To: Design
Subject: Kick-off, automated spray-painting gantry

Plastics finishers spray small camera shells by hand, and their film thickness follows the painter. They want an overhead spray-painting gantry over a four-spindle indexing table, in its own water-wash booth. One operator reloads two fixtures while the other two are coated. We plan 30 machines a year.

**Work.** Shells measure 54 × 84 × 16 mm and weigh 14 g. Each fixture holds at least ten and comes off without tools. Later jobs are heavier, so allow 5 kg a spindle. Spindles turn at 150 rpm or more.

**Guns.** Both fixtures are coated at once. Each gun travels at least 450 mm across, 350 mm front to back and 450 mm vertically, at 0.8 m/s or more across. It must aim anywhere from straight down to 60 degrees up.

**Swap.** Four seconds at most, from the end of spraying to the new pair in place.

**Site.** The bay is 4 m wide, 4.5 m deep and 3.5 m high, and must hold everything, including safety equipment and all travel. Dry mass is limited to 1,300 kg. Supply is 220 V, 14 kW in total.

**Atmosphere.** The paint is solvent-borne. The inside of the booth is zone 1 and the space above its roof is zone 2, both IIB T4. Air must enter the booth's openings at 0.4 m/s or more.

**People.** Nobody may be struck by the table or a turning fixture, yet spraying should continue during reloading.

**Controls.** Our controls group supplies the cabinet, outside the hazardous area. Give them one connection point on the booth.

**Making it.** We are a finishing-machine builder with a sheet-metal and machining shop. At this volume we buy no moulds, casting patterns or press tools.

# The design

**Getting the guns below the shells**

The hard requirement is aiming upward. To coat a shell's lower edge, a nozzle has to drop below it, and the whole head must then get out of the way before the table turns. That sets most of the layout.

I start with the fixture. Twelve shells stand around a 350 mm wheel, and loaded it sweeps about 479 mm. Spindles sit 700 mm apart in a pair, and the pairs are 900 mm apart. That leaves some 420 mm between front and rear fixtures, where the head can go down and spray backward at the rear pair. With the head fully forward and the guns level, a nozzle is about 155 mm from the nearest shell.

For the vertical axis I consider a fixed column with a carriage running down it. Its lower end would always hang near 1.2 m, below the 1.33 m tops of the fixture handles, in the middle of the work. So the column itself moves, 500 mm, and carries the guns near its lower end. It is a solid 100 × 30 mm bar of 6061, with rails on its back.

Above the roof, a bridge driven at both ends would need two synchronised drives across a 1.6 m opening. I use one fixed X beam above the rear pair and cantilever the Y beam forward from its carriage. The price is a moment: 392 N of column and head, 715 mm forward at worst, gives 280 N m, and the Y beam and its carriage bring that to about 400. Across rails 124 mm apart it is some 1.6 kN on each of four guide blocks. Their static rating is over 25 kN, so they carry that easily. The X beam is a 160 × 100 × 8 mm box of 6063. Under 77 kg at the middle of its 1.7 m span it sags about 0.18 mm, and the moment twists it enough to lower the column by about another 0.4 mm. It is sawn from stock; the rail seats are milled 0.5 mm deep, and a seat is bored for the drive pulley's outer bearing.

**What each axis needs**

X moves an estimated 77 kg. Its 750 W servo, 5:1 reducer and 30-tooth AT5 pulley give 480 N, so it accelerates at 480/77 = 6.2 m/s² and reaches 0.9 m/s in 65 mm. I cap it there because two 20 J absorbers must stop it if the drive is off. At 1 m/s it would hold 38.5 J, and the servo's rotor about 2 J more, which leaves them no margin. At 0.9 m/s it is (38.5 + 2) × 0.9² = 33 J, and they still need a test. With the drive on, peak force of 1,400 N stops X in 23 mm. The limit switch acts 2.5 mm past the range, so about 9 mm of the 35 mm overtravel remains for the drive to react. Y uses the same construction with 400 W and 250 N.

Z must lift 392 N at 400 mm/s. Fully down, 1,046 mm of 20 mm screw hangs between nut and foot bearing, and with a 17.2 mm root it may turn at about 1,525 rpm. Any lead under 400 × 60/1,525 = 15.7 mm would have to turn faster than that, so I take 20 mm, which needs 1,200 rpm. The 2.39 N m servo then pushes 2π × 0.95 × 2.39/0.02 = 713 N. Holding the weight takes 1.25 N m, and the brake has 3.2.

A hard X stop also tries to swing the column sideways. About 40 kg at 34 m/s², which is 0.9 m/s stopped in the absorbers' 12 mm, some 0.66 m below the joint, is roughly 900 N m. I don't trust screw friction with that. Two 8 mm dowels 104 mm apart take 8.7 kN each. The weak place is the edge of the Y carriage, where only 3.5 mm of aluminium stands above and below each dowel, so this joint needs a load test.

Tilt carries at most about 5.5 kg of guns, shafts and hoses. Even with all of it 130 mm off the axis, that is 7 N m, against 25 N m from a braked 200 W servo and a 50:1 gearbox. A short belt turns two 15 mm C45 shafts inside the crossbeam, and slots in the beam end the swing.

**Two pairs, half a turn**

A table that always turns one way would need slip rings in zone 1. Mine goes 180 degrees and back, so the cables run up a 40 mm bore and simply twist. I estimate the loaded table at 28 kg m². With 150 N m it reaches 120 degrees/s in 0.4 s, and the half turn takes 1.9 s.

A 25:1 reducer and a 22:88 spur pair make 100:1. The tooth force is 150/0.088/cos 20° = 1.8 kN, and 4.8 kN at peak. I don't put that on a cantilevered 20 mm reducer shaft: the pinion's hub runs in two bearings of its own, 56.5 mm apart. Gears are C45, hobbed and induction-hardened. The table holds about 61 J at full speed, and the stop at either end absorbs 136 J.

One 400 W servo drives each pair of spindles through a 10:1 right-angle reducer and two belts. Four separate servos would double the flameproof motors on the arms. Twelve N m brings two 5 kg loads to 200 rpm in about a second.

The arms are welded from laser-cut S235 under folded DC01 hoods. Spindle shafts are turned C45 with ground bearing seats. Fixtures are welded 304, located by a 20 mm stem and a drive pin and held by a thumb screw. The shell holders are 0.8 mm spring steel, cut and bent without a press tool. At 200 rpm a shell pulls 0.014 × 21² × 0.22 = 1.4 N outward. The wings should press about 9 N a side, which needs a test.

**Solvent, water and people**

Tilt, index and spindle servos are in zone 1 and are flameproof. X and Z servos stay above the roof even at the bottom of the stroke, so zone 2 types do. Y is up there too, but takes the same flameproof 400 W servo as the spindles. Each spindle has an earthing brush, and each gun its own earth lead.

The mouth and roof opening total 6.7 m². Two fans drawing 12,000 m³/h give 0.5 m/s. The tank, curtain and wash chamber are 304; the dry front walls are galvanised. The baffles are only 1 mm thick, stiffened by box rails, to save mass. Four doors in the back wall give access for cleaning.

The loaded fixtures sweep to an 809 mm radius, right over the front rail, so the rail can't be the guard. A laser scanner watches the approach. The booth hides its left side from it, so a fence 2 m high, of 1.2 mm sheet on three angle posts, runs 1.72 m forward from the left front corner. Whoever comes round its end is still 1.6 m from the rail. With somebody within 1.6 m of the rail, the index and front spindles have no torque while the rear pair is sprayed. Passing the rail shuts the gun valves and stops every servo. The scanner misses an arm over the rail, though, and the rear fixtures turn about 1.0 m behind it. A screen must part the pairs during reloading; its room beside the head and its time in the swap have to be worked out.

Three drag chains of 75 mm radius carry cables and hoses to the head. The cabinet connects at one junction box on the right wall, through two sockets.

**Building and reaching it**

Tank, walls and wash chamber go up first, then pipes, fans and roof. The index drive is built and preloaded on its deck and lowered into the pedestal. Arms are built on the bench and bolted to the link. The frame, X and Y follow, then the column unit and the head. The rail, left fence, scanner and junction box come after that. Where two dowels locate a joint, their holes are reamed through both pieces together. The drum's skirt slides down for greasing the gears, and the index servo comes out through the pedestal door.

**Against the brief**

- Shells and fixtures: met, twelve each, no tools.
- Spindles: 5 kg and 200 rpm, met by calculation.
- Gun travel: met, 500 × 400 × 500 mm. The head goes fully down only in front of the rear fixtures.
- Both fixtures at once: met, with two guns 700 mm apart, like the spindles.
- Speed across: met, 0.9 m/s.
- Aim: met, 100 degrees down to 80 up.
- Swap: open until the screen's time is known. Without it, about 2.8 s by calculation with the head raised from the bottom, which leaves the screen 1.2 s. The operator must first step back out of the scanner's field.
- Bay: met without the screen, about 3.45 × 4.08 m with the scanner and fence, and 3.10 m high with Z at the top. The screen must fit the bay both open and shut.
- Dry mass: not shown yet. The pieces add up to about 1,200 kg by estimate, with the fence but without the screen. That leaves 100 kg for the screen and any error, so its mass has to be worked out. Weigh the first machine with it.
- Power: too close to call, even with the servos capped, and to be tested. The motors' and lamps' ratings add up to 13.2 kW, but motor losses come on top: at 87% efficiency, everything at full load at once would take 13.2/0.87 = 15.2 kW. Fans and pump take 9.5/0.87 = 10.9 kW, lamps and the 24 V supply 0.2. So the controller caps the servos at 2.8 kW together, which makes 13.9 of the 14 and may slow combined moves. The 87% is my assumption: the rated inputs of the fans and pump must confirm the cap or lower it.
- Air: 0.5 m/s by calculation, to be tested with the screen open and shut, since it stands behind the mouth.
- Atmosphere: to be checked. All electrical equipment in both zones is ordered to IIB T4, and its certificates must show it. The flameproof cases' sizes are estimates, to be checked against the supplier's drawings and certificates.
- Controls: met, one junction box.
- Tooling: met; none of our own pieces needs a mould, pattern or press tool.
- People: missed until the pairs are parted; the rest is to be tested. The 1.6 m field, and the fence that reaches as far, must suit the measured stopping times. By ISO 13855, reach takes about 1.1 m of it at this scanning height, which leaves (1.6 − 1.1)/1.6 = 0.3 s for scanner and machine together. If they need longer, field and fence must grow.

Two more points stay open. Only the controller keeps the lowered head out of the rear fixtures, so its no-go zones have to be proved at low speed first. And the column is slim front to back: fully down, 100 N at the tilt axis bends it about 1.6 mm there, ignoring the rails, and the guns below move further. Settling after Y moves needs a trial; if it takes too long, the column must be thicker than 30 mm.

The screen isn't in the model that follows. Next:

1. Before release: the screen and its mass, scanner field, the X absorbers' test, the column joint's load test, the column's settling trial, the fans' and pump's rated inputs, and the IIB T4 certificates and flameproof cases' sizes.
2. With the controls group, without holding up release: setting and testing the servos' power cap and the head's no-go zones.

design.py (build123d, millimetres) builds the pieces and their assembly, and ends with product, the parts list, where each made piece names the folder of its shop programs. Its other words: bodies: what moves as one, the first standing still; joins: how the copies of a body hold; joints: a tree, each at 0 in the pose drawn; couples: gears, screws, belts and cables; cables: drawn only; order: each copy with the way it comes from, and how far; show: about six seconds of the product at work; stands: false if it is held, hung or bolted down; mounted: what a wall, door or bench holds; yearly: how many are made in a year; spec: the ratings, loads, sizes and flows of such a product; drives: what moves each axis; tools: tool points with their payload; tolerances: datums, sizes and fits that matter, by piece. Part 1 of 6:

FILE: design.py
"""Overhead spray gantry (X, Y, Z, gun tilt) over a four-spindle indexing table, in a water-wash booth."""

from collections import Counter, defaultdict, namedtuple
from contextlib import contextmanager
from functools import cache, partial, wraps
from math import acos, atan2, cos, degrees, dist, pi, radians, sin, tan

from build123d import *


# ---------------------------------------------------------------- Sizes

# Standard parts
PITCH = {3: 0.5, 4: 0.7, 5: 0.8, 6: 1, 8: 1.25, 10: 1.5, 12: 1.75}
CLEAR = {3: 3.4, 4: 4.5, 5: 5.5, 6: 6.6, 8: 9, 10: 11}
TAPPING_PILOT, TAPPING_CLEAR = 3.8, 5.5  # for 4.8 tapping screws
G1, G14 = (33.25, 2.309), (13.16, 1.337)  # ISO 228, G1 and G1/4: major diameter and pitch
NUTS = {4: (7, 3.2, 5), 5: (8, 4.7, 6.2), 6: (10, 5.2, 7)}  # ISO 10511: flats, height of the hexagon, height
WASHERS = {4: (4.3, 9, 0.8), 6: (6.4, 12, 1.6), 8: (8.4, 16, 1.6), 12: (13, 24, 2.5)}  # ISO 7089
KEYS = {14: (5, 2), 15: (5, 2), 20: (6, 2.5)}  # DIN 6885 by shaft: width, height above the shaft
LEAD_IN, COUNTERBORE, CLAMP_WALL, CLAMP_DOWN = 0.5, 9, 10, 19
EDGE_BREAK, HAND_HOLE = 0.3, 90  # on cut edges that a hand meets, and round holes that it passes
TIGHT, SHAFT_TIGHT = 0.02, 0.011  # interference of a bearing's pressed ring, and of a ball bearing on its ground shaft (k5)
DOWEL_TIGHT, DOWEL_SLIP = 7.98, 8.03  # for ISO 2338 pins of 8 m6
Absorber = namedtuple("Absorber", "thread stroke cap length nose joules")  # nose: the wall that it is screwed through
AXIS_ABSORBER, INDEX_ABSORBER = Absorber(14, 12, 8, 70, 16, 20), Absorber(25, 25, 8, 108, 40, 136)
Flange = namedtuple("Flange", "side pilot circle screw shaft reach")
MOTOR_60, MOTOR_80 = Flange(60, 50, 70, 5, 14, 30), Flange(80, 70, 90, 6, 19, 35)  # servo flanges
EX_WALL, TERMINAL_W, TERMINAL_H, TERMINAL_L, GLAND_L, ENCODER_CAP = 5, 38, 34, 46, 30, 12  # a flameproof servo's case, terminal box and M20 gland
GEAR_60, GEAR_80 = Flange(60, 40, 52, 5, 14, 35), Flange(80, 60, 70, 6, 20, 40)  # output faces of PL60 and PL80 reducers
BEVEL_Z, BEVEL_REACH = 98, 56  # input axis and motor face of the right-angle PL60
Guide = namedtuple("Guide", "wide high screw under block_w block_h block_l across along deep")
GUIDE_20, GUIDE_15 = Guide(20, 17.5, 5, 9, 44, 30, 77, 32, 36, 6), Guide(15, 15, 4, 9.7, 34, 28, 61, 26, 26, 5)  # HGH20CA, HGH15CA
RAIL_PITCH, RAIL_END = 60, 20
PULLEY_TEETH, BELT_PITCH, PULLEY_D, PULLEY_RIM, PULLEY_L = 30, 5, 46.5, 52, 29  # AT5
BELT_T, BELT_W = 1.5, 25
CHAIN_W, CHAIN_H, CHAIN_R, CHAIN_PITCH, CHAIN_END, CHAIN_BOLTS = 80, 30, 75, 36, 15, (-20, 20)  # the servo cables bend at 8 to 9 diameters
CHAIN_FOOT, BRACKET_HALF, BRACKET_BOLTS = 4, 62, [(x, y) for y in (52, -52) for x in (-9, 9)]
BUFFER_L, PILLAR_L, LUG_T = 20, 18, 1.5
EARTH_AT = {"wall": (-240, 410), "arm": (-150, 30), "deck": (-85, 85), "frame": (60, 0), "carriage": (70, 190), "crown": (0, 185)}

# Booth
BOOTH_X, BOOTH_FRONT, BOOTH_SEAM, BOOTH_BACK, ROOF_Z = 1135, -560, 520, 1600, 1925
WALL_T, WALL_FLANGE, WALL_SEAM_Z, PANEL_L = 1.5, 36, 1610, 1080
WALL_OUT, FLANGE_X = BOOTH_X + WALL_T, BOOTH_X + 22
FRONT_PANEL, REAR_PANEL, FLANGE_HOLES = BOOTH_SEAM - PANEL_L / 2, BOOTH_SEAM + PANEL_L / 2, (-380, 140, 440)
STRIP_HOLES = [(BOOTH_SEAM + side * 15, z) for side in (-1, 1) for z in (700, 1130, 1560)]
EDGE_T, EDGE_BOLTS = 4, [(BOOTH_FRONT + 17, ROOF_Z / 2 + z) for z in (-720, -240, 240, 720)]
ROOF_T, FAN_DECK_T, OPENING_X, OPENING_FRONT, OPENING_BACK = 2, 3, 800, -430, 1040
TANK_X, TANK_FRONT, TANK_T, TANK_FLOOR, TANK_RIM, TANK_SIDE, WATER_Z = BOOTH_X, 190, 2, 180, 505, 640, 430  # 350 litres a metre of width
TANK_IN, TANK_BACK, LAP_Z = TANK_X - TANK_T, BOOTH_BACK + WALL_T + TANK_T, 622  # the back wall hangs inside the tank
LAP_BOLTS, BLANKING_BOLT = [(300 * k, LAP_Z) for k in range(1, 6)], (-240, LAP_Z)
FLASHING_Y, FLASHING_BOLTS = 1350, [(y, 685) for y in (-140, 140)]
CLEAN_OUTS, CLEAN_OUT_W, CLEAN_OUT_H, CLEAN_OUT_LAP = [(x, z) for x in (-600, 600) for z in (930, 1530)], 700, 380, 32
CLEAN_OUT_BOLTS = [(k * (CLEAN_OUT_W + CLEAN_OUT_LAP) / 2, side * (CLEAN_OUT_H + CLEAN_OUT_LAP) / 2) for k in (-1, 0, 1) for side in (-1, 1)]
CURTAIN_Y, CURTAIN_X, CURTAIN_TOP, SAW_TOP, SAW_TIP, SAW_DEPTH, SAW_TEETH = 1100, 1130, 1922, 810, 480, 28, 35
ANGLE_MID, ANGLE_L, ANGLE_GAUGE = 1255, 1220, 22
SAW_BOLTS, CURTAIN_BOLTS, ANGLE_BOLTS = (700, 740), (860, 1255, 1650, 1810), (780, 1730)
TROUGH_W, TROUGH_H, TROUGH_Z, TROUGH_END, FEED_Z = 60, 50, 1900, 6, 1898
TROUGH_Y, BACK_BOLTS = CURTAIN_Y - TROUGH_W / 2, (700, 1255, 1810)
BACK_RAIL_T, BACK_RAIL_BOLTS, SAW_RAILS, CURTAIN_RAILS = 5, [370 * k for k in range(-2, 3)], (640,), (840, 1200, 1540)
TROUGH_BOLTS = [(TROUGH_Y + y, TROUGH_Z) for y in (-12, 12)]
LAP_RAIL_BOLTS = [(x, LAP_Z) for x in (ANGLE_GAUGE - BOOTH_X, *BACK_RAIL_BOLTS, BOOTH_X - ANGLE_GAUGE)]
CURTAIN_TOP_BOLTS, FLUSH_PLUGS = [(280 * k - 980, TROUGH_Z) for k in range(8)], (-1060, 1060)
LIP_L, LIP_T, LIP_BOLTS = BOOTH_X - TROUGH_END, 2, [(x, -10) for x in (-420, -140, 140, 420)]
LIP_NUTS = [(side * LIP_L / 2 + x, y) for side in (-1, 1) for x, y in LIP_BOLTS]
WALL_BOLTS = [(y, z) for y in (CURTAIN_Y + WALL_T + ANGLE_GAUGE, BOOTH_BACK - ANGLE_GAUGE) for z in ANGLE_BOLTS]
PIPE_X, PIPE_Y, MAIN_D, FEED_D, SUCTION_Z, MANIFOLD_Z = 1540, 1290, 75, 32, 270, 1000
TEE_STOP, ELBOW_STOP, PUMP_STOP, MANIFOLD_END = 0.6 * MAIN_D, 0.6 * FEED_D, SUCTION_Z + 140, -WALL_OUT - 25  # where pipes end in their sockets
SUCTION_VALVE_X, MAIN_VALVE_Z, FEED_VALVE_Z = 1290, (PUMP_STOP + MANIFOLD_Z - TEE_STOP) / 2, (MANIFOLD_Z + TEE_STOP + FEED_Z - ELBOW_STOP) / 2
PUMP_INLET, STRAINER_L = PIPE_X - 60, 250
FEED_X, TANK_WEBS, TROUGH_STRAPS = 900, [378 * k for k in range(-2, 3)], (-880, -420, 420, 880)
NOZZLES, NOZZLE_THREAD = [330 * k for k in range(-3, 4)], 20
BAFFLE_Y, BAFFLE_Z, BAFFLE_PITCH, BAFFLE_W, BAFFLE_T, BAFFLE_SHIFT = 1350, 1335, 210, 340, 1, 82
CHEEK_BOLTS = [(BAFFLE_Y + y, BAFFLE_Z + z) for y in (-150, 150) for z in (-250, 250)]
FANS, FAN_D, FAN_CIRCLE = [(x, 1372) for x in (550, -550)], 400, 432  # 12,000 m3/h against the washer's 1300 Pa, 0.5 m/s through the openings
FAN_NECK, FAN_SCROLL, FAN_TERMINALS, AIRFLOW_AT = 135, 280, (170, 0, 580), (1060, 1400)
FLOAT_AT, DRAIN_AT, OVERFLOW_AT = (-800, 520), (560, TANK_FLOOR + 18), (700, 470)  # x and z on the tank's back
FLOAT_BOLTS, FLOAT_REACH, FLOAT_R, STRAINER_D, STRAINER_CIRCLE, GASKET_T, GASKET_GAP = (-22, 22), 215, 48, 130, 108, 3, 2.5
WINDOW_Y, WINDOW_Z, WINDOW_W, WINDOW_H, WINDOW_T, GLASS_T = 75, 1295, 630, 950, 8, 6
WINDOW_BOLTS = [(y, z) for y in (-345, 345) for z in (-505, -170, 170, 505)]
WINDOW_HEAD_BOLTS, SILL_BOLTS = [(y, 548) for y in (-285, 0, 285)], [(y, -505) for y in (-220, 220)]
LAMP_X, LAMP_Y, LAMP_Z, LAMP_STEM = 1000, 130, 1685, 265
LAMP_BOLTS = [(side * 20, end * LAMP_STEM) for side in (-1, 1) for end in (-1, 1)]
LAMP_LUGS = [(side * 56, end * LAMP_STEM - 6, -32) for side in (-1, 1) for end in (-1, 1)]
HATCH_X, HATCH_Z, HATCH_W, HATCH_BOTTOM, HATCH_TOP, LATCH_AT = -750, 100, 640, 45, 330, (-420, 125)
HATCH_BOLTS = [(HATCH_X + x, HATCH_Z + z) for x in (-305, 305) for z in (-35, 35)]
DUCT_Y, DUCT_Z, DUCT, DUCT_PORT, DUCT_FLANGE_T = 95, 120, 60, 50, 3
DUCT_BOLTS = [(DUCT_Y, DUCT_Z + z) for z in (-48, 48)]
JUNCTION_Y, JUNCTION_Z, JUNCTION_DEEP = 40, 260, 120
JUNCTION_BOLTS = [(x, y) for x in (-125, 125) for y in (-175, 175)]
BOARD_L, BOARD_W, BOARD_T, BOARD_AT = 80, 60, 1.6, (-75, 90)
BOARD_TERMINALS = (-26, -12, 9)
BOARD_HOLES = [(x, y) for x in (-35, 35) for y in (-25, 25)]
POT_AT, SCANNER_AT, SCANNER_Z, SCANNER_BOLTS, SCANNER_STAND_T = (1450, 735), (2000, -1950), 300, (-62, 62), 4
LOOM_X, LOOM_Y, LOOM_SADDLES, LOOM_BOLT = 1192, 20, (800, 1300, 1800), 58
LOOM_BOLTS = [(LOOM_Y + side * LOOM_BOLT, z) for side in (-1, 1) for z in LOOM_SADDLES]

# Guard rail and button box
GUARD_X, GUARD_Y, GUARD_Z, GUARD_R, GUARD_ARC, GUARD_D, GUARD_WALL = -42, -808, 885, 2400, 50, 35, 3
GUARD_POSTS, POST_STEP, POST_D, GUARD_FOOT_T = 8, 6.7, 30, 8
FENCE_W, FENCE_LOW, FENCE_TOP, FENCE_T, FENCE_FOLD, FENCE_POSTS = 860, 100, 2000, 1.2, 55, (-15, -840, -1665)  # posts: from the booth's front
BOX_W, BOX_T, BOX_END_T, BUTTON_PITCH = 210, 1.5, 8, 63
BOX_TOP, BOX_BOTTOM, BOX_DEEP, BOX_SLANT = 12, -57, 74, 48  # from the front of the rail
BOX_BOLTS, BOX_GLAND, BOX_END_X = (-20, 20), (-22, -34), (BOX_W - BOX_END_T) / 2

# Pedestal and index drive
TABLE_TURN = 3
PEDESTAL, BASE_T, DECK_Z, DECK_T, DECK_D, DECK_CIRCLE = 280, 15, 610, 15, 400, 340
DECK_TOP, DOOR_Z = DECK_Z + DECK_T, 385
DOOR_BOLTS = [(y, DOOR_Z + z) for y in (-113, 113) for z in (-115, 115)]
DRUM_D, DRUM_T, DRUM_BOTTOM, LID_Z, LID_T = 420, 1.5, 530, 688, 2
LID_POST_R, LID_POSTS, SKIRT_SCREWS = 180, (-15, 50, 130, 195, 258, 282), (30, 150, 270)
MODULE, PINION_TEETH, WHEEL_TEETH, BACKLASH, PINION_ANGLE = 2, 22, 88, 0.1, 45
PINION_W, PINION_HUB_D, PINION_WAIST, PINION_DROP, PINION_HOUSING_D = 22, 38, 34.5, 55, 82  # drop: from the deck down to the reducer's face
PINION_LOW_Z, PINION_SCREW_Z, PINION_HIGH_Z = 3.5, 25, PINION_DROP + 4.5  # lower bearing, set screw and upper bearing, over the reducer's face
GEAR_CENTRES = MODULE * (PINION_TEETH + WHEEL_TEETH) / 2
HOUSING_BOTTOM, HOUSING_TOP, HOUSING_PILOT, HOUSING_CIRCLE = 490, 616, 100, 119
HOUSING_D, BEARING_CAP_Z, BEARING_CAP_T, NIPPLE_Z = 136, 462, 8, 519
WHEEL_Z, WHEEL_W, DOG_Z, HUB_Z, HUB_TOP, HUB_D, HUB_CIRCLE, SPIGOT_D, CABLE_BORE = 635, 20, 658, 678, 709, 100, 85, 70, 40
HUB_FLANGE_T, DOG_L, DOG_W, HUB_DOWEL = 10, 150, 30, (HUB_CIRCLE / 2, 0)
STOP_R, STOP_Z, STOP_H, STOP_SINK, STOP_ANGLE, STOP_FRONT = 130, 666, 60, 13, 15, 38  # the dog meets an absorber 10 degrees past a station
STOP_BOLTS = [(x, -INDEX_ABSORBER.nose / 2) for x in (-27, 27)]
SHAFT_LANES = [(7.5, -5, 14), (-7.5, -5, 12), (0, 10, 9), (10, 10, 3), (-10, 10, 4), (0, -15, 4)]  # x, y and size of the arms' cables
INDEX_SWITCHES = [(side * x, y) for x, y in ((110, 0), (120, -21)) for side in (-1, 1)]  # at each station, and 3 degrees past it
SADDLE_T, SADDLE_BOLTS = 10, [(x, y) for x in (-62, 62) for y in (-35, 35)]
SADDLE_DOWELS, LINK_DOWELS = [(-66, 0), (66, 0)], (-62, 62)
LINK, LINK_HALF, LINK_FLANGE_T = 90, 326, 10
LINK_Z = HUB_TOP + SADDLE_T + LINK / 2
LINK_BOLTS = [(x, LINK_Z + z) for x in (-62, 62) for z in (-38, 38)]

# Arms, about the middle between two spindles
SPINDLE_X, SPINDLE_Y = 350, 450
ARM_X, ARM_FRONT, ARM_END, ARM_SHOULDER, ARM_NECK, NECK_X, ARM_BOTTOM, ARM_TOP = 395, -50, 40, 98, 140, 88, 695, 900
HOOD_T, HOOD_TOP_T, HOOD_BOLTS = 1.5, 2, [(-372, 835), (372, 835)]
HOOD_Z = ARM_TOP - HOOD_TOP_T
PORT_X, PORT_Z = -225, 790  # where the conduit enters the front arm
SHELF_Z, SHELF_T, RIB_T, NECK_T = 744, 8, 6, 12
SHELF_TOP, SHELF_FRONT = SHELF_Z + SHELF_T, ARM_FRONT + HOOD_T + RIB_T
SHELF_BACK = SPINDLE_Y - LINK_HALF - LINK_FLANGE_T - NECK_T
SPINDLE_BELT, SPINDLE_BELT_W, ARM_PULLEY_Z, ARM_PULLEY_L = 860, 14, 699, 33
ARM_MOTOR_Y, ROLLER_AT, ROLLER_D, ROLLER_SLOT, ROLLER_AXLE_Z = 45, (170, -13), 30, (-26, 6), 708  # each roller takes up 9 mm of its belt
SLIDE_T, SLIDE_BOLTS = 6, [(x, y) for x in (-60, 60) for y in (-20, 20)]
ARM_MOTOR_TURN = -3  # the servo lies along the arm, turned away from the hood's flank
PAN_BOLTS = [(-270, 5), (270, 5), (0, -25)]
ARM_SWITCH_Z, BRUSH_Z, ARM_GUSSET_X, QUILL_D, SPINDLE_WAIST = 820, 848, 42, 78, 24.5
QUILL_PILOT, QUILL_CIRCLE, QUILL_BOTTOM = 58, 67, 747
UPPER_BEARING_Z, SEAL_Z, ARM_KEY_Z, PAN_PILLAR = 875, 890, ARM_PULLEY_Z + ARM_PULLEY_L / 2, 47
NOSE_D, NOSE_TOP, NOSE_CIRCLE = 50, 907, 40

# Cages and fixtures
CAGE_D, CAGE_BOTTOM, CAGE_FLOOR, CAGE_CEILING, CAGE_TOP, CAGE_CIRCLE = 90, 903, 915, 1036, 1046, 72
SOCKET_D, STEM_D, STEM_BOTTOM, DRIVE_PIN_R, THUMB_Z, RECEIVER_T, SLEEVE_TOP = 30, 20, 908, 34, 975, 5, 1175
RING_D, RING_Z, RING_T, RING_SPOKES, HANDLE_W, HANDLE_H, HANDLE_D, HANDLE_R = 350, 1277, 5, 6, 92, 52, 8, 14
SHELLS, HOLDER_CIRCLE, HOLDER_T, HOLDER_W, HOLDER_R, FORK_Z, FORK_H, FINGER_W, WING_PRELOAD = 12, 328, 0.8, 24, 3.5, 1228, 26, 6, 2
SHELL_W, SHELL_H, SHELL_DEEP, SHELL_R, SHELL_Z = 54, 84, 16, 230, 1220
SPINDLE_TURN, FIXTURE_TURNS = 8, {"A1": 60, "A2": 0, "B1": 120, "B2": 60}

# Overhead frame and the two belt axes
FRAME_TUBE, FRAME_POST, FRAME_Z, FRAME_X, FRAME_FOOT_T, PAD_T = 100, 80, 1932, 1220, 8, 8
FRAME_TOP = FRAME_Z + FRAME_TUBE
BEARER_X, HEADER_END = OPENING_X + FRAME_TUBE / 2, FRAME_X + 50
SCREEN_W, SCREEN_H, SCREEN_BOLTS = 900, 200, [(x, 22) for x in (-400, 0, 400)]
HEADER_NUTS = [(side * SCREEN_W / 2 + x, y) for side in (-1, 1) for x, y in SCREEN_BOLTS]
HEADER_VENTS = [(x, -38) for x in (-700, -665)]
ROOF_HANGERS = [(x, OPENING_FRONT - FRAME_TUBE / 2 - y) for x, y in HEADER_NUTS]
BEARER_NUTS = [LAMP_Y + k * LAMP_STEM for k in (-1, 1, 3)]  # the roof hangs from the bearers beside the lamps' stems and near its rear edge
PAD_BOLTS = [(x, y) for x in (-65, 65) for y in (-50, 50)]
COLUMN_X, Y_TO_Z, X_BEAM_Y = 83, 170, 570
BeltAxis = namedtuple("BeltAxis", "travel pose carriage rail reach high start end gear trays")  # along the beam, from the middle of the travel; reach: to each pulley
X_AXIS = BeltAxis(500, COLUMN_X, 240, 840, 575, 100, Y_TO_Z - 935, Y_TO_Z + 935, GEAR_80, (0, 620))
Y_AXIS = BeltAxis(400, 100, 200, 700, 420, 60, -510, 478, GEAR_60, (0,))
BEAM_W, BEAM_WALL, SEAT, GAUGE, OVERTRAVEL = 160, 8, 0.5, 62, 35  # from full speed X brakes in 23 mm and Y in 17
LIMIT_PAST = 6.5  # a limit switch sees its flag 4 early: 2.5 past the range
CARRIAGE_T, RISER, RISER_Y, RISER_BOLT = 15, 25, 105, 55
CARRIAGE_TOP, RISERS = GUIDE_20.block_h + CARRIAGE_T, [(0, -RISER_Y), (0, RISER_Y)]
BRIDGE_L, BRIDGE_H, BRIDGE_T, BRIDGE_Y, BRIDGE_BAR, BRIDGE_BOLT, LUG_X, COVER_BOLT = 100, 35, 10, 47, 20, 30, 72, 36
ABSORBER_Y, ABSORBER_Z, END_STOP_FOOT, END_STOP_BOLTS = 68, 37.5, 18, (28, 48)
COVER_X, COVER_T, IDLER_STACK, IDLER_SPIGOT = -44, 1.2, (6.5, 15.5, 17.5, 26.5), 14
BRIDGE_TOP = SEAT + BRIDGE_H + BRIDGE_T
AXIS_PULLEY_Z, JAW_T, JAW_TEETH, JAW_BOLT, JAW_SCREWS, CLAMP_T = 1.5, 12, 24, 40, [(x, 37) for x in (-17, 0, 17)], 8
SWITCH_Y, CHAIN_Y, TRAY_T, TRAY_L = -5, 165, 2, 460
CHAIN_TOP = GUIDE_20.block_h - 0.5 - CHAIN_H / 2
TRAY_Z = CHAIN_TOP - 2 * CHAIN_R - CHAIN_H / 2
TRAY_BOLTS = [(x, -30) for x in (-340, -150, 40)]
X_RAIL_Z = FRAME_TOP + PAD_T + X_AXIS.high - SEAT
Y_RAIL_Z = X_RAIL_Z + CARRIAGE_TOP + RISER + Y_AXIS.high - SEAT

# Column, about its own middle in x
COLUMN_W, COLUMN_FRONT, COLUMN_BACK, COLUMN_TOP, FOOT_Z, FOOT_TOP, FOOT_END, FOOT_DEEP, FOOT_NOTCH = 100, 140, 170, 2769, 1420, 1455, 142, 60, 24
Z_DOWN, Z_UP, Z_GAUGE, Z_RAIL, Z_RAIL_MID, Z_BLOCKS = 420, 80, 30, 760, 2345, (2100, 2250)  # the buffers stand 15 past each end
Z_PLATE_Y = COLUMN_BACK + GUIDE_15.block_h
Z_PLATE_BACK, Z_PLATE_BOTTOM, Z_PLATE_TOP = Z_PLATE_Y + CARRIAGE_T, 2065, Y_RAIL_Z + CARRIAGE_TOP
Y_MIDDLE = Z_PLATE_BACK + Y_AXIS.carriage / 2 - Y_AXIS.pose
Z_PLATE_BOLTS, GUSSET_FRONT_BOLTS, GUSSET_TOP_BOLTS = (-41, -15, 15, 41), (2160, 2260), (50, 150)  # the heads run between the shields
Z_PLATE_DOWELS, Z_DOWEL_DEEP = (-52, 52), 25  # they keep the column upright when X brakes
Z_SWITCHES, Z_STOP = [(0, 2080), (0, 2105), (0, 2130)], [(-30, 1940), (30, 1940)]
Z_FLAGS = [(0, Z_SWITCHES[1][1] - Z_UP - LIMIT_PAST), (0, Z_SWITCHES[2][1] + Z_DOWN + LIMIT_PAST)]
END_BOLTS = [(x, (COLUMN_FRONT + COLUMN_BACK) / 2) for x in (-32, 0, 32)]
SHIELD_Y, SHIELD_T, SHIELD_BOLTS, Z_STOP_DEEP = 160, 1.5, {-1: (1750, 2240, 2730), 1: (1500, 1750, 2240, 2730)}, 45
SCREW_X, SCREW_Y, SCREW_LEAD, NUT_Z, NUT_BRACKET_H, NUT_CIRCLE, SUPPORT_CIRCLE = 97, 170, 20, 2105, 40, 47, 50  # SFS2020, FK15
NUT_BOLTS = [(SCREW_X + x, NUT_Z + z) for x in (-26, 26) for z in (-30, -10)]
CROWN_T, CROWN_FRONT, STAND_H, STAND_X, STAND_Y = 20, 134, 70, 48, 20
CROWN_TOP = COLUMN_TOP + CROWN_T
COUPLING_Z, Z_MOTOR_FACE = CROWN_TOP + 28, CROWN_TOP + STAND_H + BRIDGE_T
Z_CHAIN_X, Z_CHAIN_Y, Z_LOOP, Z_CHAIN_END = 172, CROWN_FRONT - CHAIN_H / 2 + CHAIN_R, 1830, Z_PLATE_TOP - 20
CHAIN_PILLAR = Z_CHAIN_Y + CHAIN_R - CHAIN_H / 2 - Z_PLATE_BACK
CLIP_AT, CLIP_BOLTS = (-65.5, 136.5), [(-38, z) for z in (2050, 2375, 2700)]

# Head, about the tilt axis
TILT_Y, TILT_Z, TILT_RANGE, TILT_SPAN, TILT_BELT_W = 282, 1610, (-60, 120), 75, 32
CROSS_HALF, CROSS_H, CROSS_DEEP, CROSS_WALL, CAP_L, CAP_R = 380, 80, 60, 3, 40, 30
HEAD_X, HEAD_H, HEAD_WALL, BELT_ROOM, STUD_SLOT, TILT_SHAFT_D = 36, 120, 8, 54, 14, 15
HEAD_SHIM, BEAM_FACE = 2, -CROSS_DEEP / 2
HEAD_FRONT, HEAD_BACK = COLUMN_BACK - TILT_Y, BEAM_FACE - HEAD_SHIM
HEAD_BOLTS = [(x, z) for x in (-24, 24) for z in (-47, 47)]
JACK_SCREWS = [(0, z) for z in (-32, 32)]
CROSS_BOLTS = [(x, z) for x in (-26, 26) for middle, z in JACK_SCREWS]
HEAD_LID_T, HEAD_LID_BOLTS = 10, [(y, z) for y in (-100, -58) for z in (-36, 36)]
TILT_BLOCKS, PULLEY_BLOCK, BLOCK_T, BLOCK_BOLT = (200, 322), 42, 20, 29
BLOCK_H, BLOCK_DEEP, BLOCK_LEAD_IN = CROSS_H - 2 * CROSS_WALL - 0.4, CROSS_DEEP - 2 * CROSS_WALL - 0.3, 1
TILT_PULLEY_L, HEAD_PULLEY_L, TILT_KEY_X, TILT_SCREW_X, CAP_BOLT = 48, TILT_BELT_W + 4, 12, 16, CROSS_HALF - 8
STUD_ANGLE, KNUCKLE_R, GUN_LINK, LINK_LEAN, GUN_LINK_T, GUN_PITCH, NOZZLE = 27, 64, 80, 13, 12, 40, 62
GUN_LINK_W, GUN_LINK_BOLTS = 20, (16, GUN_LINK - 16)
VALVE_X, VALVE_BOLTS, AIR_INLET, VENT_X = -122, (-28, 28), (35, -12, 32), -305
HOSE_TIES, BUNDLE_TIES = (268, -225), (100, 177, 186, 285)
BEAM_LUG_DIP, GUN_LUG_RISE, EARTH_LOOP = 35, 60, (270, 50, -150)  # each gun's earth lead hangs in a loop that takes the whole tilt

# Materials and finishes
STEEL, SHEET, GALVANISED, C45 = "mild steel S235", "steel DC01", "galvanised steel DX51D", "steel C45"
STAINLESS, STAINLESS_BAR, ALU, PROFILE = "stainless steel 304", "stainless steel 303", "aluminium 6061-T6", "aluminium 6063-T6"
BLACK, GREY, IVORY, SILVER = "#1b1c20 paint", "#a9b0ab paint", "#d6d8cf paint", "#dcdde2 paint"
BRIGHT, ANODISED, OXIDE, ZINC = "stainless steel", "aluminium", "blackened steel", "zinc steel"

UP, DOWN, LEFT, RIGHT, FRONT, BACK = (0, 0, 1), (0, 0, -1), (-1, 0, 0), (1, 0, 0), (0, -1, 0), (0, 1, 0)
STANDING = (Align.CENTER, Align.CENTER, Align.MIN)
CUT = Mode.SUBTRACT


# ---------------------------------------------------------------- Parts list and machined features

PIECES, MAKERS, FEATURES, BEING_BUILT = {}, {}, defaultdict(list), []


def listed(name, entry, build):
    """Enters a piece in the parts list; its features are kept under its name, for the threads and the shop's programs."""

    @cache
    @wraps(build)
    def make():
        BEING_BUILT.append(name)
        part = build()
        BEING_BUILT.pop()
        return part

    make.piece, PIECES[name], MAKERS[name] = name, entry, make
    return make


def made(name, material, finish, **words):
    return partial(listed, name, {"folder": name.lower().replace(" ", "_").replace("-", "_"), "material": material, "finish": finish, **words})


def bought(name, sold_as, finish=None, grams=None, **words):
    entry = {"bought": sold_as, "finish": finish, "grams": grams, **words}
    return partial(listed, name, {key: value for key, value in entry.items() if value})


def feature(kind, **sizes):
    FEATURES[BEING_BUILT[-1]].append({"kind": kind, **sizes})


def facing(spot, way):
    """The plane at a spot whose normal points that way."""
    way = Vector(way).normalized()
    side = Vector(BACK if abs(way.X) > 0.9 else RIGHT)
    return Plane(spot, side - way * side.dot(way), way)


def polar(radius, angle):
    return radius * cos(radians(angle)), radius * sin(radians(angle))


def bolt_circle(d, count=4, start=45, centre=(0, 0)):
    return [(centre[0] + x, centre[1] + y) for x, y in (polar(d / 2, start + 360 * k / count) for k in range(count))]


def corners(x, y, centre=(0, 0)):
    return [(centre[0] + i * x, centre[1] + j * y) for i in (-1, 1) for j in (-1, 1)]


def both_sides(half):
    return [*half, *((-x, y) for x, y in half[::-1])]


def at_x(x, spots):
    return [(x, y, z) for y, z in spots]


def at_y(y, spots):
    return [(x, y, z) for x, z in spots]


def at_z(z, spots):
    return [(x, y, z) for x, y in spots]


def block(xs, ys, zs, mode=Mode.ADD):
    """A box between two values on each axis; one number stands for plus and minus."""
    spans = [sorted(span) if isinstance(span, tuple) else (-span, span) for span in (xs, ys, zs)]
    with Locations(tuple(low for low, high in spans)):
        Box(*(high - low for low, high in spans), align=Align.MIN, mode=mode)


def boss(d, spots, way, length, mode=Mode.ADD):
    with Locations(*(facing(spot, way) for spot in spots)):
        Cylinder(d / 2, length, align=STANDING, mode=mode)


def hexagon(flats, z, height, mode=Mode.ADD):
    with BuildSketch(Plane.XY.offset(z)) as outline:
        RegularPolygon(flats / 2, 6, major_radius=False)
    extrude(outline.sketch, height, mode=mode)


def holes(d, spots, way, depth, kind="hole", blind=False, sink=None):
    """Drilled or laser-cut holes; a blind one ends in the drill's point."""
    boss(d, spots, way, depth, CUT)
    for spot in spots:
        feature(kind, d=d, at=spot, way=way, depth=depth, blind=blind, sink=sink)
    if blind:
        with Locations(*(facing(spot, way).offset(depth) for spot in spots)):
            Cone(d / 2, 0, 0.3 * d, align=STANDING, mode=CUT)
    if sink:
        with Locations(*(facing(spot, way) for spot in spots)):
            Cone(sink / 2, d / 2, (sink - d) / 2, align=STANDING, mode=CUT)


def pilot_drilled(d, spots, way, depth):
    """What the drill leaves under a blind thread or reamed hole."""
    boss(d, spots, way, depth, CUT)
    with Locations(*(facing(spot, way).offset(depth) for spot in spots)):
        Cone(d / 2, 0, 0.3 * d, align=STANDING, mode=CUT)


def tapped(size, spots, way, depth, blind=False, pitch=None):
    pitch = pitch or PITCH[size]
    core, run_out = size - pitch, 2 * pitch
    boss(size, spots, way, depth, CUT)
    if blind:
        pilot_drilled(core, spots, way, depth + run_out)
    for spot in spots:
        feature("tapped", d=size, pitch=pitch, core=core, run_out=run_out, at=spot, way=way, depth=depth, blind=blind)


def reamed(d, spots, way, depth, blind=False, run_out=1):
    core = round(d - 0.2, 1) if d < 13 else round(d) - 0.25
    boss(d, spots, way, depth, CUT)
    if blind:
        pilot_drilled(core, spots, way, depth + run_out)
    for spot in spots:
        feature("reamed", d=d, core=core, run_out=run_out, at=spot, way=way, depth=depth, blind=blind)


def threaded(size, spot, way, length, pitch=None):
    """An outside thread on a shank that is drawn at its major diameter."""
    feature("thread", d=size, pitch=pitch or PITCH[size], at=spot, way=way, depth=length)


def seat(d, spot, way, depth):
    """A bored H7 seat with its lead-in."""
    boss(d, [spot], way, depth, CUT)
    with Locations(facing(spot, way)):
        Cone(d / 2 + LEAD_IN, d / 2, LEAD_IN, align=STANDING, mode=CUT)
    feature("seat", d=d, at=spot, way=way, depth=depth)


def pocket(length, width, radius, spot, way, depth):
    """A milled pocket, slot or window; its length lies along x, or along y in a face that looks along x."""
    with BuildSketch(facing(spot, way)) as outline:
        if length == width == 2 * radius:
            Circle(radius)
        elif 2 * radius == min(length, width):
            SlotOverall(max(length, width), 2 * radius, rotation=90 * (width > length))
        else:
            RectangleRounded(length, width, radius)
    extrude(outline.sketch, depth, dir=way, mode=CUT)
    feature("pocket", length=length, width=width, radius=radius, at=spot, way=way, depth=depth)


def groove(length, width, spot, way, depth):
    """An upright slot with round ends and flanks of 30 degrees; its sizes are those of its floor."""
    flare = 2 * depth * tan(radians(30))
    with BuildSketch(facing(spot, way)) as outline:
        SlotOverall(length + flare, width + flare, rotation=90)
    extrude(outline.sketch, depth, taper=30, mode=CUT)
    feature("groove", length=length, width=width, at=spot, way=way, depth=depth)


def sawn(axis, start, end, centre=(0, 0, 0), **section):
    """A length of stock section along an axis."""
    plane = {"X": Plane.YZ, "Y": Plane.ZX, "Z": Plane.XY}[axis]
    w, h, d, wall, r = (section.get(size, 0) for size in ("w", "h", "d", "wall", "r"))
    with BuildSketch(Plane(Vector(centre) + plane.z_dir * start, plane.x_dir, plane.z_dir)) as outline:
        if section["type"] == "angle":
            Polygon((0, 0), (w, 0), (w, wall), (wall, wall), (wall, h), (0, h), align=None)
        else:
            for inset, mode in [(0, Mode.ADD), (wall, CUT)] if wall else [(0, Mode.ADD)]:
                if d:
                    Circle(d / 2 - inset, mode=mode)
                elif r > inset:
                    RectangleRounded(w - 2 * inset, h - 2 * inset, r - inset, mode=mode)
                else:
                    Rectangle(w - 2 * inset, h - 2 * inset, mode=mode)
    extrude(outline.sketch, end - start, dir=plane.z_dir)
    feature("stock", axis=axis, start=start, end=end, centre=centre, section=section)


def stepped(start, steps, outside, edge):
    """The (radius, z) line of diameters that follow each other, each given with the z where it ends; free edges are chamfered."""
    line, out = [], 1 if outside else -1
    for k, (d, end) in enumerate(steps):
        before, after = (min(edge, out * (d - steps[j][0]) / 2) if j in range(len(steps)) else edge for j in (k - 1, k + 1))
        line += [(d / 2 - out * before, start), (d / 2, start + edge)] if before > 0 else [(d / 2, start)]
        line += [(d / 2, end - edge), (d / 2 - out * after, end)] if after > 0 else [(d / 2, end)]
        start = end
    return [spot for spot, last in zip(line, [None, *line]) if not last or dist(spot, last) > 1e-6]


def turned(start, steps, bore=(), edge=LEAD_IN, plane=Plane.XY, mouth=0):
    """A body of revolution about the plane's normal: outside steps and bore steps as (diameter, z of its end); mouth is a funnel at the bore's top."""
    outer = stepped(start, steps, True, edge)
    inner = stepped(start, bore, False, edge) if bore else [(0, start), (0, steps[-1][1])]
    if mouth:
        d, top = bore[-1]
        inner[-2:] = [(d / 2, top - mouth), (d / 2 + mouth, top)]
    with BuildSketch(Plane(plane.origin, plane.x_dir, -plane.y_dir)) as half:
        Polygon(*outer, *inner[::-1], align=None)
    revolve(half.sketch, Axis(plane.origin, plane.z_dir))
    feature("turned", outer=outer, inner=inner if bore else [])


def folded(line, thickness, width, plane, radius=None):
    """Bent sheet: the line is one face, the thickness lies to its left, and the width lies half to each side of the plane."""
    radius, face = radius or thickness, [Vector(point) for point in line]
    lefts = [(b - a).normalized().rotate(Axis.Z, 90) for a, b in zip(face, face[1:])]
    other = [p + (m + n) * (thickness / (1 + m.dot(n))) for p, m, n in zip(face, lefts[:1] + lefts, lefts + lefts[-1:])]
    with BuildSketch(plane) as outline:
        Polygon(*face, *other[::-1], align=None)
        for k in range(1, len(face) - 1):
            outside, inside = (face[k], other[k]) if lefts[k - 1].cross(lefts[k]).Z > 0 else (other[k], face[k])
            fillet(outline.vertices().sort_by_distance(inside)[0], radius)
            fillet(outline.vertices().sort_by_distance(outside)[0], radius + thickness)
    extrude(outline.sketch, width / 2, both=True)
    feature("folded", line=line, thickness=thickness, radius=radius, plane=plane)


def break_edges(blank, thickness):
    """Chamfers the cut edges of sheet or plate, on both sides."""
    narrow = [(face, 2 * face.area < thickness * face.outer_wire().length) for face in blank.faces()]
    rims = {edge for face, cut in narrow if cut for edge in face.edges()} & {edge for face, cut in narrow if not cut for edge in face.edges()}
    chamfer([edge for edge in blank.edges() if edge in rims and (edge.length > pi * HAND_HOLE or not edge.is_closed)], EDGE_BREAK)
    feature("broken", blank=blank)


def break_ends(blank, axis):
    """Chamfers both cut ends of a section or a rolled shell."""
    edges = blank.edges().group_by(axis)
    chamfer(edges[0] + edges[-1], EDGE_BREAK)
    feature("broken", blank=blank)


def teeth(count, z, width):
    """Cuts the gaps of 20 degree involute teeth into a blank, with a tooth on +x."""
    pitch_r = MODULE * count / 2
    base, root, past = pitch_r * cos(radians(20)), pitch_r - 1.25 * MODULE, pitch_r + 1.1 * MODULE

    def half_gap(r):
        roll = acos(min(base / r, 1))
        return degrees((pi * MODULE / 2 + BACKLASH) / (2 * pitch_r) + tan(roll) - roll - tan(radians(20)) + radians(20))

    levels = [root + (past - root) * k / 6 for k in range(7)]
    with BuildSketch() as gap:
        with BuildLine():
            flanks = [Spline(*(polar(r, side * half_gap(r)) for r in levels)) for side in (-1, 1)]
            for end in (0, 1):
                Line(flanks[0] @ end, flanks[1] @ end)
        make_face()
    with BuildSketch(Plane.XY.offset(z)) as gaps:
        with PolarLocations(0, count, 180 / count):
            add(gap.sketch)
    extrude(gaps.sketch, width, dir=UP, mode=CUT)
    feature("teeth", count=count, start=z, end=z + width)


def keyway(bore, start, end):
    """DIN 6885 keyway in a hub, JS9 wide, on +x."""
    width, proud = KEYS[bore]
    block((0, bore / 2 + proud + 0.3), width / 2, (start, end), CUT)
    feature("keyway", width=width, to=bore / 2 + proud + 0.3, start=start, end=end)


def slit_clamp(bore, z, span, wall=CLAMP_WALL):
    """A hub's slit on +x, and the M4 screw hole across it."""
    block((0, bore / 2 + wall), 0.5, span, CUT)
    boss(7.5, [clamp_head(bore, z)], BACK, 20, CUT)
    boss(4.3, [clamp_head(bore, z)], FRONT, 3, CUT)
    tapped(4, [clamp_head(bore, z) - (0, 3.5, 0)], FRONT, 16)


def clamp_head(bore, z):
    return Vector(bore / 2 + 4, 3, z)


# ---------------------------------------------------------------- Standard parts

CAP, BUTTON, SUNK, GRUB, TAPPING = "ISO4762", "ISO7380", "ISO10642", "ISO4026", "TAPPING"


def screw_shape(standard, d, length):
    with BuildPart() as p:
        turned(-length, [(d, 0.6 * (standard not in (SUNK, GRUB)))])
        if standard == CAP:
            turned(0, [({3: 5.5, 4: 7, 5: 8.5, 6: 10, 8: 13, 10: 16}[d], d)], edge=0)
            hexagon({3: 2.5, 4: 3, 5: 4, 6: 5, 8: 6, 10: 8}[d], 0.45 * d, d, CUT)
        elif standard == BUTTON:
            head = {4: 7.6, 5: 9.5, 6: 10.5}[d]
            Cylinder(head / 2, 0.15 * d, align=STANDING)
            with Locations((0, 0, 0.15 * d)):
                Cone(head / 2, 0.45 * d, 0.4 * d, align=STANDING)
            hexagon({4: 2.5, 5: 3, 6: 4}[d], 0.2 * d, d, CUT)
        elif standard == SUNK:
            with Locations((0, 0, -0.62 * d)):
                Cone(d / 2, 1.12 * d, 0.62 * d, align=STANDING)
            hexagon(0.6 * d, -0.4 * d, d, CUT)
        elif standard == GRUB:
            hexagon(d / 2, -0.6 * d, d, CUT)
        else:
            turned(0, [(1.9 * d, 0.8 * d)], edge=0)
            block(0.5 * d, 0.1 * d, (0.4 * d, d), CUT)
            block(0.1 * d, 0.5 * d, (0.4 * d, d), CUT)
    return p.part


@cache
def screw(standard, d, length):
    size = f"{d}x{length}" if standard == TAPPING else f"M{d}x{length}"
    kind = {CAP: "Cap", BUTTON: "Button", SUNK: "Countersunk", GRUB: "Set", TAPPING: "Tapping"}[standard]
    return bought(f"{kind} screw {size}", *((f"{standard} {size}",) if standard in (CAP, GRUB) else (f"{standard} {size} A2", BRIGHT)))(partial(screw_shape, standard, d, length))


def ring(bore, outside, width, edge=0.3):
    with BuildPart() as p:
        turned(0, [(outside, width)], [(bore, width)] if bore else (), edge)
    return p.part


def nut_shape(size):
    flats, body, height = NUTS[size]
    with BuildPart() as p:
        hexagon(flats, 0, body)
        turned(1, [(flats - 0.6, height)])
        boss(size, [(0, 0, 0)], UP, height, CUT)
    return p.part


def rivet_nut_shape(size):
    """Flush with z = 0; the bulge that setting raises behind the wall is left off"""
    with BuildPart() as p:
        turned(-11, [(size + 2, 0)], edge=0)
        boss(size + 0.4, [(0, 0, 0)], DOWN, 4, CUT)
        tapped(size, [(0, 0, -4)], DOWN, 7)
    return p.part


LOCK_NUT = {size: bought(f"Lock nut M{size}", f"ISO10511 M{size} stainless", BRIGHT)(partial(nut_shape, size)) for size in NUTS}
WASHER = {size: bought(f"Washer M{size}", f"ISO7089 M{size}")(partial(ring, *sizes, 0)) for size, sizes in WASHERS.items()}
RIVET_NUT = {size: bought(f"Rivet nut M{size}", f"knurled stainless rivet nut M{size}, flush head", BRIGHT, 1.5)(partial(rivet_nut_shape, size)) for size in (4, 5)}


def bearing(number, bore, outside, width, sold_as=None):
    """Inner and outer ring of a sealed ball bearing."""
    split, words = bore + 0.32 * (outside - bore), (sold_as, "steel") if sold_as else (f"BEARING {number}",)
    return (bought(f"Bearing {number} inner ring", *words)(partial(ring, bore, split, width)),
            bought(f"Bearing {number} outer ring", *words)(partial(ring, split + 0.3, outside, width)))


def parallel_key(size, length):
    with BuildPart() as p:
        with BuildSketch(Plane.YZ):
            SlotOverall(length, size, rotation=90)
        extrude(amount=-size)
    return p.part


def lip_seal(bore, outside):
    """Radial shaft seal, 7 wide, with its open side at z = 0."""
    r, R = bore / 2 - 0.2, outside / 2 + 0.15
    with BuildPart() as p:
        with BuildSketch(Plane.XZ):
            Polygon((R - 1.5, 0), (R, 0), (R, 7), (r + 1, 7), (r, 3), (r, 2), (r + 2, 2), (r + 2.5, 5.5), (R - 1.5, 5.5), align=None)
        revolve(axis=Axis.Z)
    return p.part


BEARING_6002, BEARING_6204, BEARING_6205 = bearing(6002, 15, 32, 9), bearing(6204, 20, 47, 14), bearing(6205, 25, 52, 15)
BEARING_6805, BEARING_6906 = bearing(6805, 25, 37, 7), bearing(6906, 30, 47, 9, "sealed deep-groove ball bearing 61906-2RS, 30x47x9")
BEARING_6907 = bearing(6907, 35, 55, 10, "sealed deep-groove ball bearing 61907-2RS, 35x55x10")
make_drive_pin = bought("Drive pin", "ISO2338 6x16")(partial(ring, 0, 6, 16, 0.6))
make_gun_pin = bought("Gun pin", "ISO2338 12x30")(partial(ring, 0, 12, 30, 0.6))
make_knuckle_pin = bought("Knuckle pin", "ISO2338 12x50")(partial(ring, 0, 12, 50, 0.6))
make_short_dowel = bought("Short dowel", "ISO2338 8x20")(partial(ring, 0, 8, 20, 0.8))
make_long_dowel = bought("Long dowel", "ISO2338 8x40")(partial(ring, 0, 8, 40, 0.8))
make_end_washer = bought("End washer", "large washer DIN 9021, 6.4x18x1.6", ZINC, 3)(partial(ring, 6.4, 18, 1.6, 0))
make_spindle_key = bought("Spindle key", "parallel key DIN 6885 A 6x6x25", "steel", 7)(partial(parallel_key, 6, 25))
make_tilt_key = bought("Tilt key", "parallel key DIN 6885 A 5x5x18", "steel", 3)(partial(parallel_key, 5, 18))
make_spindle_seal = bought("Spindle seal", "shaft seal DIN 3760 32x52x7 FKM", "black rubber", 14, material="rubber FKM")(partial(lip_seal, 32, 52))
make_tilt_seal = bought("Tilt seal", "shaft seal 15x26x7, FKM with PTFE-faced lip", "black rubber", 4, material="rubber FKM")(partial(lip_seal, 15, 26))
make_index_seal = bought("Index seal", "shaft seal 50x62x7 NBR", "black rubber", 12, material="rubber NBR")(partial(lip_seal, 50, 62))
TAPER = "tapered roller bearing 32012 X, 60x95x23"


@bought("Taper bearing cone", TAPER, "steel", 380)
def make_taper_cone():
    with BuildPart() as p:
        with BuildSketch(Plane.XZ):
            Polygon((30, 0), (37, 0), (37, 2), (45, 2), (40, 22), (30, 22), align=None)
        revolve(axis=Axis.Z)
    return p.part


@bought("Taper bearing cup", TAPER, "steel", 210)
def make_taper_cup():
    with BuildPart() as p:
        with BuildSketch(Plane.XZ):
            Polygon((44.02, 6), (47.5, 6), (47.5, 23), (39.77, 23), align=None)
        revolve(axis=Axis.Z)
    return p.part


@bought("Index locknut", "self-locking bearing nut KM12, M60x2", OXIDE, 170)
def make_index_locknut():
    with BuildPart() as p:
        turned(0, [(80, 9), (72, 11)])
        tapped(60, [(0, 0, 0)], UP, 11, pitch=2)
        with PolarLocations(40, 4):
            Box(6, 7, 22, mode=CUT)
    return p.part


@bought("Nut M12", "ISO4032 M12")
def make_idler_nut():
    with BuildPart() as p:
        hexagon(18, 0, 10.8)
        boss(12, [(0, 0, 0)], UP, 10.8, CUT)
    return p.part


@bought("Slot nut", "T-slot nut DIN 508 M8x10", OXIDE, 12)
def make_slot_nut():
    """Its shoulders lie on z = 0, with the tongue below."""
    with BuildPart() as p:
        block(7.5, 7.5, (0, 6))
        block(4.8, 7.5, (-6, 0))
        tapped(8, [(0, 0, -6)], UP, 12)
    return p.part


def screwed_fitting(size, thread, flats, *steps):
    """A stub with a pitch of 1 under z = 0, and a hexagon and turned steps above."""
    with BuildPart() as p:
        turned(-thread, [(size, 1), *steps])
        hexagon(flats, 0, size / 2)
        threaded(size, (0, 0, 0), DOWN, thread, pitch=1)
    return p.part

make_grease_nipple = bought("Grease nipple", "grease nipple DIN 71412 A M6x1", ZINC, 2)(partial(screwed_fitting, 6, 5.5, 7, (4.5, 6), (6.5, 10)))
make_beam_vent = bought("Beam vent", "sintered breather plug M8x1, short thread", "nickel", 8)(partial(screwed_fitting, 8, CROSS_WALL, 13, (11, 18)))
make_airflow_switch = bought("Airflow switch", "vacuum switch 200 to 2000 Pa, M10x1, Ex ia IIB T4 contact", "grey plastic", 150)(partial(screwed_fitting, 10, 9, 17, (14, 12), (70, 55)))


@bought("V-ring", "V-ring seal VA-100 NBR", "black rubber", 15, material="rubber NBR")
def make_v_ring():
    """11 wide and 90 inside when free; drawn at its fitted width of 9"""
    with BuildPart() as p:
        with BuildSketch(Plane.XZ):
            Polygon((48.8, 2.2), (54.5, 0), (56, 0), (52, 3), (56, 3), (55, 9), (48.8, 9), align=None)
        revolve(axis=Axis.Z)
    return p.part


def pillar(size, flats, length, stud):
    """Hexagon pillar with a stud below and a thread above."""
    with BuildPart() as p:
        hexagon(flats, 0, length)
        boss(size, [(0, 0, 0)], DOWN, stud)
        threaded(size, (0, 0, 0), DOWN, stud)
        tapped(size, [(0, 0, length)], DOWN, 2 * size + 1)
    return p.part


make_cover_pillar = bought("Cover pillar", "steel hexagon pillar M5x18, male and female", ZINC, 7)(partial(pillar, 5, 8, PILLAR_L, 8))
make_switch_flag = bought("Switch flag", "steel hexagon pillar M4x18, male and female", ZINC, 5)(partial(pillar, 4, 7, PILLAR_L, 7))
make_pan_pillar = bought("Pan pillar", "steel hexagon pillar M5x47, male and female", ZINC, 19)(partial(pillar, 5, 8, PAN_PILLAR, 8))
make_chain_pillar = bought("Chain pillar", "steel hexagon pillar M5x41, 10 across flats, male and female", ZINC, 26)(partial(pillar, 5, 10, CHAIN_PILLAR, 10))
make_board_pillar = bought("Board pillar", "brass hexagon pillar M3x10, male and female", "brass", 2)(partial(pillar, 3, 5.5, 10, 5))


@bought("Buffer", "rubber buffer 16x20 with M5 stud", "black rubber", 9)
def make_buffer():
    with BuildPart() as p:
        turned(-8, [(5, 0), (16, BUFFER_L)])
        threaded(5, (0, 0, 0), DOWN, 8)
    return p.part


def absorber_body(size):
    """Its front is on z = 0, and its lock nut behind the wall."""
    d, nut = size.thread, size.thread // 3 + 1
    with BuildPart() as p:
        turned(-size.length, [(d, 0)])
        hexagon(round(1.2 * d), -size.nose - nut, nut)
        boss(d // 3 + 0.1, [(0, 0, 0)], DOWN, 2 * size.stroke, CUT)
        threaded(d, (0, 0, 0), DOWN, size.nose, pitch=1.5)
    return p.part


def absorber_plunger(size):
    with BuildPart() as p:
        turned(-size.stroke, [(size.thread // 3, size.stroke), (size.thread - 3, size.stroke + size.cap)])
    return p.part


def absorber(name, size, grams):
    sold_as = f"hydraulic shock absorber M{size.thread}x1.5, stroke {size.stroke}, {size.joules} J, self-compensating, with cap and lock nut"
    return (bought(f"{name} absorber", sold_as, OXIDE, 0.9 * grams)(partial(absorber_body, size)),
            bought(f"{name} absorber plunger", sold_as, "steel", 0.1 * grams)(partial(absorber_plunger, size)))


ABSORBERS = {AXIS_ABSORBER: absorber("Axis", AXIS_ABSORBER, 60), INDEX_ABSORBER: absorber("Index", INDEX_ABSORBER, 300)}


@bought("Earthing brush", "shaft earthing brush: silver-graphite pin, sprung to 4 N in an M8x1 holder", "brass", 18)
def make_earthing_brush():
    reach = (QUILL_D - SPINDLE_WAIST) / 2
    with BuildPart() as p:
        turned(-reach, [(4, 4 - reach), (8, 12)])
        hexagon(13, 0, 4)
        threaded(8, (0, 0, 0), DOWN, reach - 4, pitch=1)
    return p.part


def proximity_switch(d, length, proud):
    """Threaded barrel with its lock nut on z = 0."""
    with BuildPart() as p:
        turned(proud - length, [(d, proud)])
        hexagon(d + 5, 0, 4)
        threaded(d, (0, 0, 0), DOWN, length - proud, pitch=1)
    return p.part


make_limit_switch = bought("Proximity switch", "inductive sensor M8x1, non-flush, NAMUR 8.2 V, Ex ia IIB T4, 4 mm", "nickel", 18)(partial(proximity_switch, 8, 30, 9.5))
make_home_switch = bought("Spindle switch", "inductive sensor M8x1, long barrel, NAMUR 8.2 V, Ex ia IIB T4, 2 mm", "nickel", 20)(partial(proximity_switch, 8, 37.5, 12))
make_index_switch = bought("Index switch", "inductive safety sensor M12x1, NAMUR 8.2 V, Ex ia IIB T4, SIL 3, 4 mm", "nickel", 40)(partial(proximity_switch, 12, 55, 31))

# ---------------------------------------------------------------- Servos, reducers, belts and guides


def servo_case(flange, length):
    """Flange face on z = 0, stator, brake and encoder above it, one hybrid socket on +x."""
    half = flange.side / 2
    with BuildPart() as p:
        with BuildSketch():
            RectangleRounded(flange.side, flange.side, 6)
        extrude(amount=7)
        with BuildSketch() as stator:
            Rectangle(flange.side, flange.side)
            chamfer(stator.vertices(), 0.31 * flange.side)
        extrude(amount=length - 22)
        turned(length - 22, [(flange.side - 4, length - 20), (flange.side - 2, length)], edge=1)
        turned(-3, [(flange.pilot - 0.04, 1)])
        block((half - 4, half + 16), 10, (length - 44, length - 24))
        boss(flange.shaft + 0.1, [(0, 0, -3)], UP, length - 6, CUT)
        boss(half + 1, [(0, 0, 13.9)], UP, length - 43.8, CUT)
        holes(CLEAR[flange.screw], at_z(0, bolt_circle(flange.circle)), UP, 7)
    return p.part


def gland_seat(flange, length):
    """On the side of the terminal box that looks toward the flange."""
    return facing((flange.side / 2 + EX_WALL + TERMINAL_H / 2, 0, length - ENCODER_CAP - TERMINAL_L), DOWN)


def flameproof_case(flange, length):
    """Flange face on z = 0, stator, brake and encoder above it, terminal box and gland on +x."""
    half, cap, gland = flange.side / 2 + EX_WALL, length - ENCODER_CAP, gland_seat(flange, length)
    flute = half + bolt_circle(flange.circle)[0][0] - flange.screw
    with BuildPart() as p:
        with BuildSketch():
            RectangleRounded(flange.side, flange.side, 6)
        extrude(amount=7)
        with BuildSketch(Plane.XY.offset(7)):
            Rectangle(2 * half, 2 * half)
        extrude(amount=cap - 7)
        turned(cap, [(2 * half - 4, cap + 2), (2 * half - 2, length)], edge=1)
        with BuildSketch(Plane.XY.offset(7)):  # flutes down to the flange's screws
            with Locations(*corners(flute, flute)):
                RectangleRounded(2 * half, 2 * half, flange.screw)
        extrude(amount=length, mode=CUT)
        turned(-3, [(flange.pilot - 0.04, 1)])
        block((half, half + TERMINAL_H), TERMINAL_W / 2, (cap - TERMINAL_L, cap))
        with BuildSketch(gland):
            RegularPolygon(12, 6, major_radius=False)
        extrude(amount=8)
        turned(0, [(20, 12), (23, GLAND_L)], edge=1, plane=gland)
        boss(flange.shaft + 0.1, [(0, 0, -3)], UP, length - 6, CUT)
        boss(flange.side / 2 + 1, [(0, 0, 13.9)], UP, length - 43.8, CUT)
        holes(CLEAR[flange.screw], at_z(0, bolt_circle(flange.circle)), UP, 7)
    return p.part


def servo_rotor(flange, length):
    with BuildPart() as p:
        turned(-flange.reach, [(flange.shaft, 14), (flange.side / 2, length - 30), (flange.shaft, length - 10)])
    return p.part


Servo = namedtuple("Servo", "case rotor flange length flameproof")


def servo(name, rating, flange, length, grams, flameproof=False):
    """The inside of the booth is zone 1 and takes flameproof servos; over its roof is zone 2."""
    protection = "flameproof Ex db IIB T4 Gb for zone 1, with thermistors, terminal box and Ex db barrier gland" if flameproof else "Ex IIB T4 Gc for zone 2"
    sold_as = f"AC servo motor {rating}, 220 V, 3000 rpm, absolute encoder, IP67, {protection}"
    return Servo(bought(f"{name} stator", sold_as, "#2b2d31 paint", 0.8 * grams)(partial(flameproof_case if flameproof else servo_case, flange, length)),
                 bought(f"{name} rotor", sold_as, "steel", 0.2 * grams)(partial(servo_rotor, flange, length)), flange, length, flameproof)


SERVO_750 = servo("Servo 750 W", "750 W 2.39 N m", MOTOR_80, 112, 2300)
SERVO_750_Z = servo("Braked Z servo 750 W", "750 W 2.39 N m with 24 V 3.2 N m brake", MOTOR_80, 148, 3100)
SERVO_750_BRAKE = servo("Braked servo 750 W", "750 W 2.39 N m with 24 V brake", MOTOR_80, 185, 5600, flameproof=True)
SERVO_400 = servo("Servo 400 W", "400 W 1.27 N m", MOTOR_60, 125, 2600, flameproof=True)
SERVO_200_BRAKE = servo("Braked servo 200 W", "200 W 0.64 N m with 24 V brake", MOTOR_60, 132, 2700, flameproof=True)  # its case reaches down beside the foot
TILT_SERVO = PIECES[SERVO_200_BRAKE.case.piece]["bought"]
make_encoder_plug = bought("Encoder plug", TILT_SERVO, "chrome", 6)(partial(ring, 12, 22, 3))
make_brake_plug = bought("Brake plug", TILT_SERVO, "chrome", 1)(partial(ring, 3, 9, 2.5))


def reducer_case(gear, motor, length):
    """Output face on z = 0, ring gear and motor flange above it."""
    with BuildPart() as p:
        turned(-3, [(gear.pilot - 0.04, 0), (gear.side, length - 10)])
        with BuildSketch(Plane.XY.offset(length - 14)):
            RectangleRounded(motor.side, motor.side, 8)
        extrude(amount=14)
        boss(gear.shaft + 0.1, [(0, 0, -3)], UP, 20, CUT)
        boss(gear.side - 14, [(0, 0, 11.9)], UP, length - 47.8, CUT)
        boss(motor.shaft + 2 * CLAMP_WALL + 0.1, [(0, 0, length - 37)], UP, 32.1, CUT)
        boss(9, [clamp_head(motor.shaft, length - CLAMP_DOWN)], BACK, 50, CUT)  # the way to the hub's screw
        boss(motor.shaft + 2, [(0, 0, length)], DOWN, 6, CUT)
        boss(motor.pilot, [(0, 0, length)], DOWN, 3.5, CUT)
        tapped(gear.screw, at_z(0, bolt_circle(gear.circle)), UP, 11)
        tapped(motor.screw, at_z(length, bolt_circle(motor.circle)), DOWN, 12)
    return p.part


def reducer_sun(motor, length):
    """Sun gear with the clamping hub that takes the motor's shaft."""
    with BuildPart() as p:
        turned(length - 44, [(10, length - 36), (motor.shaft + 2 * CLAMP_WALL, length - 5)])
        boss(motor.shaft, [(0, 0, length)], DOWN, motor.reach + 0.4, CUT)
        slit_clamp(motor.shaft, length - CLAMP_DOWN, (length - 33, length))
    return p.part


def keyed_output(gear, top):
    """Planet carrier or crown wheel, and the output shaft with its DIN 6885 key, h9 wide."""
    width, proud = KEYS[gear.shaft]
    with BuildPart() as p:
        turned(-gear.reach, [(gear.shaft, 12), (gear.side - 16, top)])
        block((0, gear.shaft / 2 + proud), width / 2, (2 - gear.reach, -8))
        boss(10.4, [(0, 0, top)], DOWN, 8, CUT)
    return p.part


Reducer = namedtuple("Reducer", "case sun output gear length ratio input", defaults=[Plane.XY])  # input: the sun's frame; length: from there to the motor's face


def reducer(name, gear, motor, length, ratio, grams):
    sold_as = f"planetary reducer PL{gear.side} {ratio}:1, keyed shaft, clamping input hub"
    return Reducer(bought(f"{name} case", sold_as, ANODISED, 0.65 * grams)(partial(reducer_case, gear, motor, length)),
                   bought(f"{name} sun", sold_as, "steel", 10 * motor.shaft)(partial(reducer_sun, motor, length)),
                   bought(f"{name} output", sold_as, "steel", 0.25 * grams)(partial(keyed_output, gear, length - 36.2)), gear, length, ratio)


X_REDUCER, Y_REDUCER = reducer("X reducer", GEAR_80, MOTOR_80, 90, 5, 2100), reducer("Y reducer", GEAR_60, MOTOR_60, 65, 5, 900)
INDEX_REDUCER = reducer("Index reducer", GEAR_80, MOTOR_80, 107, 25, 2600)
BEVEL, BEVEL_RATIO, BEVEL_INPUT = "right-angle planetary reducer PL60 10:1, keyed shaft, clamping input hub", 10, facing((BEVEL_REACH, 0, BEVEL_Z), RIGHT)
